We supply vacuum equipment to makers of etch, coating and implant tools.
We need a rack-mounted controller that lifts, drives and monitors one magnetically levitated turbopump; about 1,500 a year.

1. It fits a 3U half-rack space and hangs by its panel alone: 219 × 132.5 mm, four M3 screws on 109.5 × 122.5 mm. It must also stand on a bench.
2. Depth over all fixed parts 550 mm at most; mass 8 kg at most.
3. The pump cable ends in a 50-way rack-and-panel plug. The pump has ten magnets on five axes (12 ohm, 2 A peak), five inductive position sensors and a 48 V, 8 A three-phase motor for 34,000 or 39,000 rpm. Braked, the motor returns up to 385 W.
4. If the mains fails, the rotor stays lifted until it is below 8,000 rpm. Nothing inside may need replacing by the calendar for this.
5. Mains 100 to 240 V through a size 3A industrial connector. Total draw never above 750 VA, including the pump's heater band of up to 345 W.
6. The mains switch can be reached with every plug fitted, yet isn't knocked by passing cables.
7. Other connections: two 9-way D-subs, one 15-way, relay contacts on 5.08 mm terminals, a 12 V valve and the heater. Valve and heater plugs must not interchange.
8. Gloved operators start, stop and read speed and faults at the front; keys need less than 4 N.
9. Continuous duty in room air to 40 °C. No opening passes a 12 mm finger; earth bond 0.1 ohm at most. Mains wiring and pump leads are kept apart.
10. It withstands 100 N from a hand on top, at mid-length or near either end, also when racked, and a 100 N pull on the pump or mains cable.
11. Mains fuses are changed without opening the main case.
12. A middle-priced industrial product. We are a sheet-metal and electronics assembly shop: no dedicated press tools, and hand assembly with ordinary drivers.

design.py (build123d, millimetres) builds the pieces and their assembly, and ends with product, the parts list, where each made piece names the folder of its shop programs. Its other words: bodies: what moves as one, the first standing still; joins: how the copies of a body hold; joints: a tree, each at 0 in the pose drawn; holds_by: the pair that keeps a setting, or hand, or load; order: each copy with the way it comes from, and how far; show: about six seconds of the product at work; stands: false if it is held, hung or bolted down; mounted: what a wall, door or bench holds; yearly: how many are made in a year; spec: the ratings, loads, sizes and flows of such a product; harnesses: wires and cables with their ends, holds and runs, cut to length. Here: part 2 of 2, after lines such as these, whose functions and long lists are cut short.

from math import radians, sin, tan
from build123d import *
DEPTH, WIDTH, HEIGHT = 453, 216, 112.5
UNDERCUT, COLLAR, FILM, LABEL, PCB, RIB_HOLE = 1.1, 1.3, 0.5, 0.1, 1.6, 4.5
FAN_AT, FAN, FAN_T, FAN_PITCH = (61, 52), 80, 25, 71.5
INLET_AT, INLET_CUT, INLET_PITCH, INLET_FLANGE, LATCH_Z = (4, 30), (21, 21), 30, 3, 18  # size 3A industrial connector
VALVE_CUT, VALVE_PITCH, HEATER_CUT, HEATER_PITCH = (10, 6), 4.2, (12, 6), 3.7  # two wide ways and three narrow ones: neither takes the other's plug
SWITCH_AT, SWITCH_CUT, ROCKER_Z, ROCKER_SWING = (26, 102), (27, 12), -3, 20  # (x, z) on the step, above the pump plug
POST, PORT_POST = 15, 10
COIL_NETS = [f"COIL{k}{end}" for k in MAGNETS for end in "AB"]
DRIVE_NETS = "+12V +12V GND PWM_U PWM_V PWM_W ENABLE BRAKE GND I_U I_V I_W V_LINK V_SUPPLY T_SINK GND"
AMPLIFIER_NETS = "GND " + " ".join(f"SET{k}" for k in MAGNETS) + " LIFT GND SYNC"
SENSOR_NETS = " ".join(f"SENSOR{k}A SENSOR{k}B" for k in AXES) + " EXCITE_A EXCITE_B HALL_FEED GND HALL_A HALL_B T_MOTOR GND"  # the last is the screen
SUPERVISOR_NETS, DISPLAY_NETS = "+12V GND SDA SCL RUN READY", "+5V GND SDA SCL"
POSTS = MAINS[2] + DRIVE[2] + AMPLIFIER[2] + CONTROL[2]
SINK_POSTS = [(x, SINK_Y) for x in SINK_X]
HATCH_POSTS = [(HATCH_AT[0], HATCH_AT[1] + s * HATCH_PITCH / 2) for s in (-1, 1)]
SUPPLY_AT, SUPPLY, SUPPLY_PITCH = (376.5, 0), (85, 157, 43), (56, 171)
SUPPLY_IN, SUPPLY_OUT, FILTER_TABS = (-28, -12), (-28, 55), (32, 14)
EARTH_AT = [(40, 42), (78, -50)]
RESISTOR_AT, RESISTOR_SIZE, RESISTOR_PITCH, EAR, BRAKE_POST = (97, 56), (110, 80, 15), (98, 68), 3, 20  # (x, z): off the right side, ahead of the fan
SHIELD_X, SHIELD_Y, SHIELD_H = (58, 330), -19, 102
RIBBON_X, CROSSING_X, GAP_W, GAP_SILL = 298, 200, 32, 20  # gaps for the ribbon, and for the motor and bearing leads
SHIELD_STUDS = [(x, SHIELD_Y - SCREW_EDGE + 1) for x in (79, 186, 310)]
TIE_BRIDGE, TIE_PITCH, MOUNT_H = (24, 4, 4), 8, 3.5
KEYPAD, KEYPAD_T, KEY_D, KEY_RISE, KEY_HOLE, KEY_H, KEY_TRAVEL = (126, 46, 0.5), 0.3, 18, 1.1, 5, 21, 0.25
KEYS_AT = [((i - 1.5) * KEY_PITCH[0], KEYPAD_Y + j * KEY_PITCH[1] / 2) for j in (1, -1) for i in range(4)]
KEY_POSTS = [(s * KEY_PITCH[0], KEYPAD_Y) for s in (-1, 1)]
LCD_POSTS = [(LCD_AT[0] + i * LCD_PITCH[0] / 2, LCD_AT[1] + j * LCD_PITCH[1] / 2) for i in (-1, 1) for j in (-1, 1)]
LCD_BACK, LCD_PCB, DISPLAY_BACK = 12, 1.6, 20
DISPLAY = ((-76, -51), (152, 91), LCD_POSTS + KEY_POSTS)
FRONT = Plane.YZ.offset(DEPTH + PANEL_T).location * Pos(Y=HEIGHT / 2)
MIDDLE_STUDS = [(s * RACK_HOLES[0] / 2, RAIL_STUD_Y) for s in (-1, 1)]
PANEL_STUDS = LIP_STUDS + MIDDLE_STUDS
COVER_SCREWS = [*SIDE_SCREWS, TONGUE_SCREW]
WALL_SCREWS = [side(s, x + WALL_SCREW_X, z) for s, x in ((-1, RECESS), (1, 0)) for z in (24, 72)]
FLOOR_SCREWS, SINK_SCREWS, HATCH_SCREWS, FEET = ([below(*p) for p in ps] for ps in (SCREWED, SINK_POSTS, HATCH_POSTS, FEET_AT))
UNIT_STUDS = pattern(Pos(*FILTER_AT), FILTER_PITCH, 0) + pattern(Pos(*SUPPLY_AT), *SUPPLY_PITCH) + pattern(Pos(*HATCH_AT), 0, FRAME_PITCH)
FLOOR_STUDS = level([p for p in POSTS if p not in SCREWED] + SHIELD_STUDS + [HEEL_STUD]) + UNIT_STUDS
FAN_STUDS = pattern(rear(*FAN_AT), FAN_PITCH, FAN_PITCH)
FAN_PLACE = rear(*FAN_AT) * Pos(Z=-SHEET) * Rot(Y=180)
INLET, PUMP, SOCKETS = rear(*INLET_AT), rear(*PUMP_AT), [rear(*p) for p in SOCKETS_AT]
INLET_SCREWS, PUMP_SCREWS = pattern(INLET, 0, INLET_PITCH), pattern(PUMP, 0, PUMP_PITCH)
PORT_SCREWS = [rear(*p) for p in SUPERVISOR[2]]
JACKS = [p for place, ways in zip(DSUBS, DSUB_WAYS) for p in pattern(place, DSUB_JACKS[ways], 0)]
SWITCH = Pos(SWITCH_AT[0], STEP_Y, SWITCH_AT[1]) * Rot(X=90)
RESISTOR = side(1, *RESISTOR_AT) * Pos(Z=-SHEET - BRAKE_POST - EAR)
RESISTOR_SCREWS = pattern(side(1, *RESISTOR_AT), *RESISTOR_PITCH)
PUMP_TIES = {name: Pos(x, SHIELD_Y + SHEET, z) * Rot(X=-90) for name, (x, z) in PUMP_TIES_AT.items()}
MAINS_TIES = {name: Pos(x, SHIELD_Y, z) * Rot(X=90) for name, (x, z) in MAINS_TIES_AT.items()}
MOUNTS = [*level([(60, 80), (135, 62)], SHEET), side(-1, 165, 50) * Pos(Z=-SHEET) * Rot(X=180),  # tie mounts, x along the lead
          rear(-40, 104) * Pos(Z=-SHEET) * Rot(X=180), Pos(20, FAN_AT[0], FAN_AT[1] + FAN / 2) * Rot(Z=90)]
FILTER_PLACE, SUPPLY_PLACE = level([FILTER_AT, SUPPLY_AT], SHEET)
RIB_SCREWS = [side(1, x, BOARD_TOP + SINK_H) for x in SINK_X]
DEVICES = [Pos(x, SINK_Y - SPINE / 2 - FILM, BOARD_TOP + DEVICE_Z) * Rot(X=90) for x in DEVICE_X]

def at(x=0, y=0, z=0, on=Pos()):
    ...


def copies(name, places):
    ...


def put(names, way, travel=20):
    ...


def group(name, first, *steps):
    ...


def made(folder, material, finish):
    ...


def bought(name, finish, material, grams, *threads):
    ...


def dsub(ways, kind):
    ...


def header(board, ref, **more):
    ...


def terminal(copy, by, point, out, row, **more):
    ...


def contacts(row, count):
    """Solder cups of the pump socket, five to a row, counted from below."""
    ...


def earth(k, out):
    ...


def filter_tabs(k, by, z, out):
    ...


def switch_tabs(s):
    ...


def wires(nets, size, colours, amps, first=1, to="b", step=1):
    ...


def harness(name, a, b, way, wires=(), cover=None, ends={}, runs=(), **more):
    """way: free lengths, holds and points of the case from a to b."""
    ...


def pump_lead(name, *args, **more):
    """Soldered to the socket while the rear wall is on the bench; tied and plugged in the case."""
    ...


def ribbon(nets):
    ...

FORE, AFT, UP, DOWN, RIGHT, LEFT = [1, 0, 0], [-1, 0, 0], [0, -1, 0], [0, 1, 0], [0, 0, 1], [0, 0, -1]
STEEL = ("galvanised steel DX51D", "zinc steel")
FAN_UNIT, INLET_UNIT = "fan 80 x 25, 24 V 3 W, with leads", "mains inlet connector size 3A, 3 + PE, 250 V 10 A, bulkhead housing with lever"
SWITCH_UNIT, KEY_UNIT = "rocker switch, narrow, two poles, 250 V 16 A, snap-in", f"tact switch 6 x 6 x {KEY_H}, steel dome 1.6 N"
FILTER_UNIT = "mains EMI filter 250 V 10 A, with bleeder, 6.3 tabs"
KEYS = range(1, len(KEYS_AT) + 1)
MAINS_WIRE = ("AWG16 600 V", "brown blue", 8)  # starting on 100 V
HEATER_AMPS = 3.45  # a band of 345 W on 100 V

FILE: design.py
HOLDS = {**{name: {"tie": "Shield-1", "at": at(z=-off, on=p), "along": FORE} for ties, off in ((PUMP_TIES, 10.5), (MAINS_TIES, 5.5)) for name, p in ties.items()},
         **{f"mount {k}": {"tie": f"Tie mount-{k}", "at": at(z=MOUNT_H + 3, on=p), "along": FORE if k < 4 else RIGHT} for k, p in enumerate(MOUNTS, 1)}}
SENSOR_CORES = [[net, str(i), str(i), "bare screen" if i == 18 else ("grey", "white")[i % 2], 0.1] for i, net in enumerate(SENSOR_NETS.split(), 1)]
HARNESSES = [
    harness("Mains in", terminal("Mains inlet-1", "ferrule", at(0, 4.5, -4, INLET), FORE, RIGHT, pitch=9), filter_tabs(1, "flag", 5, AFT),
            [36], wires("L N", *MAINS_WIRE), "shrink", after="Wall nut-1"),
    harness("Earth", terminal("Mains inlet-1", "ferrule", at(-4.5, -4.5, -4, INLET), FORE, RIGHT), earth(1, LEFT),
            [65], wires("PE", "AWG16", "green-yellow", 0)),
    harness("Filter to switch", filter_tabs(2, "spade 6.3", 1, UP), switch_tabs(-1), [85], wires("L_FILTERED N_FILTERED", *MAINS_WIRE), "sleeve"),
    harness("Switch to fuses", switch_tabs(1), header("Mains", "J1"), [60, "switch", 85], wires("L_SWITCHED N_SWITCHED", *MAINS_WIRE), "sleeve"),
    harness("Supply in", header("Mains", "J2"), terminal("Power supply-1", "JST VH 2", at(*SUPPLY_IN, SUPPLY[2] + 3, SUPPLY_PLACE), UP, RIGHT),
            [85, "supply 1", 100, "supply 2", 105], wires("L_SUPPLY N_FUSED", "AWG18 600 V", "brown blue", 6.5), "sleeve"),
    harness("Heater", header("Mains", "J3"), terminal("Heater socket-1", "lead", at(z=-16, on=SOCKETS[1]), FORE, RIGHT, pitch=HEATER_PITCH),
            [150, (70, 36, 95), "mount 5", 40], wires("L_HEATER N_HEATER PE", "AWG20 silicone 600 V", "brown blue green-yellow", HEATER_AMPS, step=2), "sleeve"),
    harness("48 V", terminal("Power supply-1", "Mini-Fit 2x2", at(*SUPPLY_OUT, SUPPLY[2] + 3, SUPPLY_PLACE), UP, FORE), header("Drive", "J1"),
            [60], wires("+48V +48V GND GND", "AWG18", "red red black black", 6.3)),
    harness("Brake", header("Drive", "J3"), terminal("Brake resistor-1", "lead", at(RESISTOR_PITCH[0] / 2 - 6, 0, 9, RESISTOR), FORE, UP, pitch=6),
            [75, (158, 66, 58), (158, 88, 56)], wires("VMOTOR BRAKE_SW", "AWG18 silicone", "red black", 6.6)),
    harness("30 V", header("Drive", "J4"), header("Amplifier", "J1"), [75], wires("+30V GND", "AWG16", "orange black", 10), "twisted"),
    harness("Fan", header("Drive", "J5"), terminal("Fan-1", "lead", at(22, -37, FAN_T, FAN_PLACE), FORE, RIGHT, pitch=1.6),
            [55, (158, 54, 25), "mount 2", 80, "mount 1", 37], wires("FAN_FEED GND", "AWG26", "red black", 0.13), "sleeve"),
    pump_lead("Motor", contacts(9, 4), header("Drive", "J2"), [40, "motor 1", 55, "motor 2", 150, (CROSSING_X, SHIELD_Y, 72)],
            wires("PHASE_U PHASE_V PHASE_W", "AWG16", "black red white", 8) + wires("PE", "AWG16", "green-yellow", 0, 4, "c"), "sleeve",
            ends={"c": earth(2, LEFT)}, runs=[["a", 115, "c"]]),
    pump_lead("Sensors", contacts(5, 18), header("Control", "J3"), [64, "sensors 1", 45, "sensors 2", 102],
            cables=[{"kind": "18x0.14 screened cable, twisted pairs", "from": "a", "to": "b", "cores": SENSOR_CORES}]),
    pump_lead("Magnets", contacts(0, 20), header("Amplifier", "J2"), [37, "magnets", 85], wires(" ".join(COIL_NETS), "AWG24", "yellow violet", 1), "sleeve"),
    harness("Supervisor link", header("Control", "J4"), header("Supervisor", "J1"), [125, "mount 3", 105],
            wires(SUPERVISOR_NETS, "AWG26", "red black white grey yellow blue", 0.6), "sleeve"),
    harness("Valve and relay", header("Supervisor", "J2"), terminal("Valve socket-1", "lead", at(z=-16, on=SOCKETS[0]), FORE, RIGHT, pitch=VALVE_PITCH),
            [125, (85, -72, 80), "mount 4", 90], wires("VALVE_FEED VALVE_COIL", "AWG24 600 V", "red black", 0.3) + wires("+12V HEAT_COIL", "AWG24 600 V", "red black", 0.04, 3, "c"),
            ends={"c": header("Mains", "J4")}, runs=[["a", 105, "c"]]),
    harness("Display link", header("Control", "J5"), header("Display", "J1"), [130], wires(DISPLAY_NETS, "AWG24", "red black white grey", 0.15)),
    harness("Drive ribbon", header("Control", "J1", exit=RIGHT), header("Drive", "J6", exit=LEFT), [40, (RIBBON_X, SHIELD_Y, 36)], cables=ribbon(DRIVE_NETS)),
    harness("Amplifier ribbon", header("Control", "J2", exit=AFT), header("Amplifier", "J3", exit=FORE), [42], cables=ribbon(AMPLIFIER_NETS)),
]

product = {
    "name": "Turbopump controller, half-rack unit",
    "yearly": 1500,
    "pieces": {
        "Chassis": made("chassis", *STEEL), "Rear wall": made("rear_wall", *STEEL), "Cover": made("cover", *STEEL),
        "Shield": made("shield", *STEEL), "Fuse hatch": made("hatch", *STEEL),
        "Hatch frame": made("hatch_frame", *STEEL), "Front rail": made("front_rail", *STEEL),
        "Front panel": made("front_panel", "aluminium 5052-H32", "#d2d2cc paint"),
        "Heat sink": made("heat_sink", "aluminium 6063-T6", "aluminium"), "Brake sink": made("brake_sink", "aluminium 6063-T6", "aluminium"),
        "Keypad film": made("keypad", "PC", "#8e949a plastic"), "Window": made("window", "PC", "clear"),
        "Insulator": made("insulator", "PC V0", "black plastic"),
        "Thermal pad": made("thermal_pad", "silicone", "grey rubber"),  # ceramic-filled on glass cloth, 2 W/mK
        "Shock label": made("shock_label", "PET", "white plastic"), "Plug label": made("plug_label", "PET", "white plastic"),
        "Number label": made("number_label", "PET", "white plastic"), "Rating label": made("fuse_label", "PET", "white plastic"),
        **{f"{name} board": made(f"{name.lower()}_board", "FR4", "green plastic") for name in ("Mains", "Drive", "Amplifier", "Control", "Supervisor", "Display")},
        # A bought unit has the material of its body, without contacts, windings and inserts
        **{f"{name} screw": bought("countersunk screw M3x6, cross recess, undercut head 5.6 x 1.1", "zinc steel", "steel", 0.4, (True, 0, -UNDERCUT, -6))
           for name in ("Cover", "Wall", "Floor", "Sink", "Hatch", "Port", "Resistor")},
        "Rib screw": bought("wafer head screw M3x8, cross recess, head 7 x 1.3", "zinc steel", "steel", 0.7, (True, 0, 0, -8)),
        **{f"{name} screw": {"bought": "ISO7045 M3x6"} for name in ("Board", "Socket", "Supervisor")},
        **{f"{name} screw": {"bought": "ISO7045 M3x8"} for name in ("Device", "Inlet")},
        **{f"{name} nut": {"bought": "ISO10511 M3"} for name in ("Unit", "Shield", "Panel", "Wall")},
        "Display screw": {"bought": "ISO7045 M3x16"}, "Foot screw, thread lock": {"bought": "ISO7045 M4x8"},
        "Cover nut": {"bought": "CLINCH M3"}, "Foot nut": {"bought": "CLINCH M4"},
        "Floor stud": {"bought": "STUD M3x10"}, "Panel stud": {"bought": "STUD M3x12"},
        "Earth stud": {"bought": "STUD M4x12"}, "Fan stud": {"bought": "STUD M4x35"},
        "Earth nut": {"bought": "ISO4032 M4"}, "Fan nut": {"bought": "ISO10511 M4"},
        "Short standoff": {"bought": f"STANDOFF M3x{LCD_BACK}"}, "Long standoff": {"bought": f"STANDOFF M3x{DISPLAY_BACK}"},
        "Earth washer": bought("toothed lock washer M4, DIN 6798 A", "zinc steel", "steel", 0.2),
        **{name: bought(f"hexagon spacer M3 x {length}, female", "zinc steel", "steel", length / 6, (False, 0, 0.5, length - 0.5))
           for name, length in (("Spacer", POST), ("Port spacer", PORT_POST))},
        **{name: bought(f"hexagon spacer M3 x {length}, male-female", "zinc steel", "steel", length / 5, (False, 0, length, 0.5), (True, 0, 0, -8))
           for name, length in (("Sink spacer", POST), ("Brake spacer", BRAKE_POST))},
        "Rail washer": bought("spacer washer 8 x 3.2 x 1.5", "zinc steel", "steel", 0.5),
        "Tie mount": bought("self-adhesive cable tie mount 12.5 x 12.5", "white plastic", "PA6", 0.3),
        "Jack screw": bought("D-sub jack screw, 4-40 socket, M3 tail", "nickel", "brass", 1, (True, 0, 0, -6)),
        "Display spacer": bought("round spacer 6 x 3.2 x 6.4", "nickel", "brass", 0.8),
        "Insulating washer": bought("TO-220 shoulder washer", "black plastic", "PPS-GF40", 0.1),
        "Foot": bought("rubber foot 24 x 11 with steel washer", "black rubber", "rubber", 5),
        "Fan": bought(FAN_UNIT, "black plastic", "PBT-GF30 V0", 55), "Fan rotor": bought(FAN_UNIT, "black plastic", "PBT-GF30 V0", 30),
        "Inlet housing": bought(INLET_UNIT, "grey paint", "zinc", 30), "Mains inlet": bought(INLET_UNIT, "#cfcbb4 plastic", "PC V0", 15),
        "Inlet lever": bought(INLET_UNIT, "zinc steel", "steel", 6),
        "Mains switch": bought(SWITCH_UNIT, "black plastic", "PA6 V0", 10), "Rocker": bought(SWITCH_UNIT, "#5a1820 plastic", "PC V0", 3),
        "Valve socket": bought("panel socket, 2 ways, 4.2 pitch, latching, snap-in", "#d8d4b4 plastic", "PA6 V0", 2),
        "Heater socket": bought("panel socket, 2 + PE, 3.7 pitch, latching, 250 V 5 A, snap-in", "#d8d4b4 plastic", "PA6 V0", 2),
        "Pump socket": bought("rack-and-panel socket connector, 50 solder contacts, 13 A", "#b5ad9c plastic", "PBT-GF30 V0", 80),
        "Serial port": dsub(9, "plug"), "Temperature port": dsub(9, "socket"), "Remote port": dsub(15, "socket"),
        "Terminal header": bought("two-tier terminal header, 2 x 6 poles, 5.08 pitch", "#5fc48a plastic", "PA6 V0", 14),
        "Terminal plug": bought("screw terminal plug, 6 poles, 5.08 pitch", "#5fc48a plastic", "PA6 V0", 10),  # wired by the user
        "Mains filter": bought(FILTER_UNIT, "nickel", "steel", 150), "Filter terminal": bought(FILTER_UNIT, "black plastic", "PA6 V0", 2),
        "Power supply": bought("enclosed power supply 100-240 V to 48 V 600 W, with end fan, earthed by its base", "aluminium", "aluminium", 750),
        "Brake resistor": bought("flat braking resistor 8.2 ohm, 400 W on a sink, with thermal cut-out and leads", "aluminium", "aluminium", 280),
        "Transistor": bought("MOSFET IRF540N, TO-220, 100 V 33 A", "black plastic", "epoxy", 2),
        "Display": bought("LCD module 16 x 2, 122 x 44, LED backlight, 5 V 0.5 W", "#9db83a plastic", "glass", 65),
        "Key switch": bought(KEY_UNIT, "black plastic", "PA6", 0.3), "Key stem": bought(KEY_UNIT, "black plastic", "PA6", 0.2),
        "Fault lamp": bought("red LED 3 mm on a 16 mm spacer, 2 V 10 mA", "red plastic", "epoxy", 0.4),
    },
    "bodies": {"case": [], "rocker": ["Rocker-1"], "rotor": ["Fan rotor-1"], "lever": ["Inlet lever-1"], **{f"stem {k}": [f"Key stem-{k}"] for k in KEYS}},
    "joins": [
        # Studs, standoffs and nuts clinch themselves into the sheet; their heads and teeth are left out
        *[[c, "Chassis-1", "press"] for c in copies("Floor stud", FLOOR_STUDS) + copies("Earth stud", EARTH_AT) + copies("Foot nut", FEET)],
        *[[c, "Cover-1", "press"] for c in copies("Cover nut", COVER_SCREWS)],
        *[[c, "Rear wall-1", "press"] for c in copies("Fan stud", FAN_STUDS)],
        *[[c, "Front panel-1", "press"] for c in copies("Panel stud", PANEL_STUDS) + copies("Short standoff", LCD_POSTS) + copies("Long standoff", KEY_POSTS)],
        *[[c, "Rear wall-1", "snap"] for c in ("Mains switch-1", "Valve socket-1", "Heater socket-1")],
        *[[c, "Terminal header-1", "snap"] for c in ("Terminal plug-1", "Terminal plug-2")],
        *[[c, "Supervisor board-1", "solder"] for c in ("Terminal header-1", "Serial port-1", "Temperature port-1", "Remote port-1")],
        *[[c, "Drive board-1", "solder"] for c in copies("Transistor", DEVICES)],
        *[[c, "Display board-1", "solder"] for c in copies("Key switch", KEYS) + ["Display-1", "Fault lamp-1"]],
        *[[c, on, "glue"] for c, on in zip(copies("Tie mount", MOUNTS), ["Chassis-1"] * 3 + ["Rear wall-1", "Fan-1"])],
        ["Keypad film-1", "Front panel-1", "glue"], ["Window-1", "Front panel-1", "glue"], ["Shock label-1", "Cover-1", "glue"], ["Plug label-1", "Cover-1", "glue"],
        ["Number label-1", "Rear wall-1", "glue"], ["Rating label-1", "Fuse hatch-1", "glue"], ["Insulator-1", "Fuse hatch-1", "glue"],
    ],
    "joints": [
        {"name": "power", "type": "hinge", "on": "case", "moves": "rocker", "at": at(z=ROCKER_Z, on=SWITCH), "axis": DOWN, "range": [0, ROCKER_SWING],
         "holds_by": ["Mains switch-1", "Rocker-1"]},
        {"name": "fan", "type": "hinge", "on": "case", "moves": "rotor", "at": at(z=FAN_T / 2, on=FAN_PLACE), "axis": FORE},
        {"name": "lock", "type": "hinge", "on": "case", "moves": "lever", "at": at(z=LATCH_Z, on=INLET), "axis": RIGHT, "range": [0, 25],
         "holds_by": ["Inlet housing-1", "Inlet lever-1"]},
        *[{"name": f"key {k}", "type": "slide", "on": "case", "moves": f"stem {k}", "at": at(*p, 2 - DISPLAY_BACK, FRONT), "axis": AFT, "range": [0, KEY_TRAVEL],
           "holds_by": "hand"} for k, p in zip(KEYS, KEYS_AT)],  # the switch's dome returns the stem
    ],
    "harnesses": HARNESSES,
    "order": [
        {"put": ["Chassis-1"]},
        put(copies("Floor stud", FLOOR_STUDS) + copies("Earth stud", EARTH_AT), DOWN),
        put(copies("Foot nut", FEET), UP), put(copies("Foot", FEET), DOWN), put(copies("Foot screw, thread lock", FEET), DOWN),
        group("keys", "Display board-1", put(copies("Key switch", KEYS) + copies("Key stem", KEYS) + ["Fault lamp-1"], FORE)),
        group("front", "Front panel-1",
              put(copies("Panel stud", PANEL_STUDS) + copies("Short standoff", LCD_POSTS) + copies("Long standoff", KEY_POSTS), FORE),
              put(["Keypad film-1", "Window-1"], FORE), put("Display-1", AFT), put(copies("Display spacer", LCD_POSTS), AFT), put("@keys", AFT, 30),
              put(copies("Display screw", DISPLAY[2]), AFT)),
        put("@front", FORE, 40), put(copies("Rail washer", MIDDLE_STUDS), AFT, 10), {"put": ["Front rail-1"], "path": [[-9, 0, 0], [0, -30, 0]]},
        put(copies("Panel nut", PANEL_STUDS), AFT),
        put(["Mains filter-1", "Filter terminal-1", "Filter terminal-2", "Power supply-1", "Hatch frame-1"], UP, 120), put(copies("Unit nut", UNIT_STUDS), UP),
        put(["Tie mount-1", "Tie mount-2"], UP), put("Tie mount-3", RIGHT),
        group("ports", "Supervisor board-1", put(["Terminal header-1", "Serial port-1", "Temperature port-1", "Remote port-1"], AFT),
              put(copies("Port spacer", PORT_SCREWS), AFT), put(copies("Supervisor screw", PORT_SCREWS), FORE)),
        group("rear", "Rear wall-1", put(copies("Fan stud", FAN_STUDS), AFT, 40),
              put(["Fan-1", "Fan rotor-1"], FORE, 60), put(copies("Fan nut", FAN_STUDS) + ["Tie mount-4"], FORE), put("Tie mount-5", UP),
              put(["Inlet housing-1", "Mains inlet-1", "Inlet lever-1"], AFT), put(copies("Inlet screw", INLET_SCREWS), AFT, 40),
              put(["Valve socket-1", "Heater socket-1", "Pump socket-1"], AFT, 60), put(["Mains switch-1", "Rocker-1"], LEFT, 30),
              put(copies("Socket screw", PUMP_SCREWS), AFT), put("@ports", FORE, 40),
              put(copies("Port screw", PORT_SCREWS) + copies("Jack screw", JACKS), AFT)),
        put("@rear", UP, 120), put("Wall nut-1", UP),
        put(copies("Wall screw", WALL_SCREWS)[:2], LEFT), put(copies("Wall screw", WALL_SCREWS)[2:], RIGHT),
        put(copies("Earth washer", EARTH_AT), UP),
        put("Shield-1", UP, 120), put(copies("Shield nut", SHIELD_STUDS), UP),
        group("brake", "Brake sink-1", put("Brake resistor-1", RIGHT), put(copies("Brake spacer", RESISTOR_SCREWS), RIGHT)),  # on thermal paste
        put("@brake", UP, 120), put(copies("Resistor screw", RESISTOR_SCREWS), RIGHT),
        put(copies("Spacer", POSTS), UP), put(copies("Floor screw", FLOOR_SCREWS), DOWN),
        group("sink", "Heat sink-1", put("Thermal pad-1", LEFT), put(copies("Transistor", DEVICES), LEFT),
              put(copies("Insulating washer", DEVICES), LEFT), put(copies("Device screw", DEVICES), LEFT),
              put("Drive board-1", DOWN, 50), put(copies("Sink spacer", SINK_POSTS), DOWN)),
        put("@sink", UP, 120), put(copies("Sink screw", SINK_SCREWS), DOWN), put(copies("Rib screw", RIB_SCREWS), RIGHT),
        put(["Mains board-1", "Amplifier board-1", "Control board-1"], UP, 120), put(copies("Board screw", POSTS), UP),
        put(copies("Earth nut", EARTH_AT), UP),  # onto the lugs, once the harnesses are in
        group("cover", "Cover-1", put(copies("Cover nut", COVER_SCREWS)[:3], RIGHT), put(copies("Cover nut", COVER_SCREWS)[3:6], LEFT), put("Cover nut-7", FORE)),
        put("@cover", UP, 30), put(copies("Cover screw", COVER_SCREWS)[:3], LEFT), put(copies("Cover screw", COVER_SCREWS)[3:6], RIGHT), put("Cover screw-7", AFT),
        group("hatch", "Fuse hatch-1", put("Insulator-1", UP), put("Rating label-1", DOWN)),
        put("@hatch", DOWN), put(copies("Hatch screw", HATCH_POSTS), DOWN),
        put(["Shock label-1", "Plug label-1"], UP), put(["Number label-1", "Terminal plug-1", "Terminal plug-2"], AFT, 50),
    ],
    "show": [{"move": {"power": ROCKER_SWING}, "seconds": 0.8}, {"light": True, "seconds": 0.4},
             *[{"move": {"fan": 720 * t, "key 1": KEY_TRAVEL * (t == 3)}, "seconds": 1, "steady": True} for t in range(1, 6)]],
    "stands": False, "mounted": ["Front panel-1"],  # in a rack, cover up; on a bench it stands on its feet
    # 650 W in run-up, when the heater is held off; at speed 300 W, and up to 345 W for the heater
    "spec": {"volts": 230, "watts": 650, "ip": 20, "ambient": 40, "grams": 8000,
             "loads": [*[{"on": "Cover-1", "newtons": 100, "way": DOWN, "at": at(x, 0, HEIGHT)} for x in (20, DEPTH / 2, DEPTH - 20)],  # a leaning hand
                       {"on": "Pump socket-1", "newtons": 100, "way": AFT}, {"on": "Inlet housing-1", "newtons": 100, "way": AFT}],  # a pull on the cables
             "mates": [["Front panel-1", "half rack 3U, holes 109.5 x 122.5"], ["Mains inlet-1", "industrial connector 3A"],
                       ["Pump socket-1", "rack-and-panel 50"], ["Serial port-1", "D-sub 9"], ["Temperature port-1", "D-sub 9"],
                       ["Remote port-1", "D-sub 15"], ["Terminal header-1", "terminal plug 5.08"], ["Fan-1", "fan 80"]]},
}
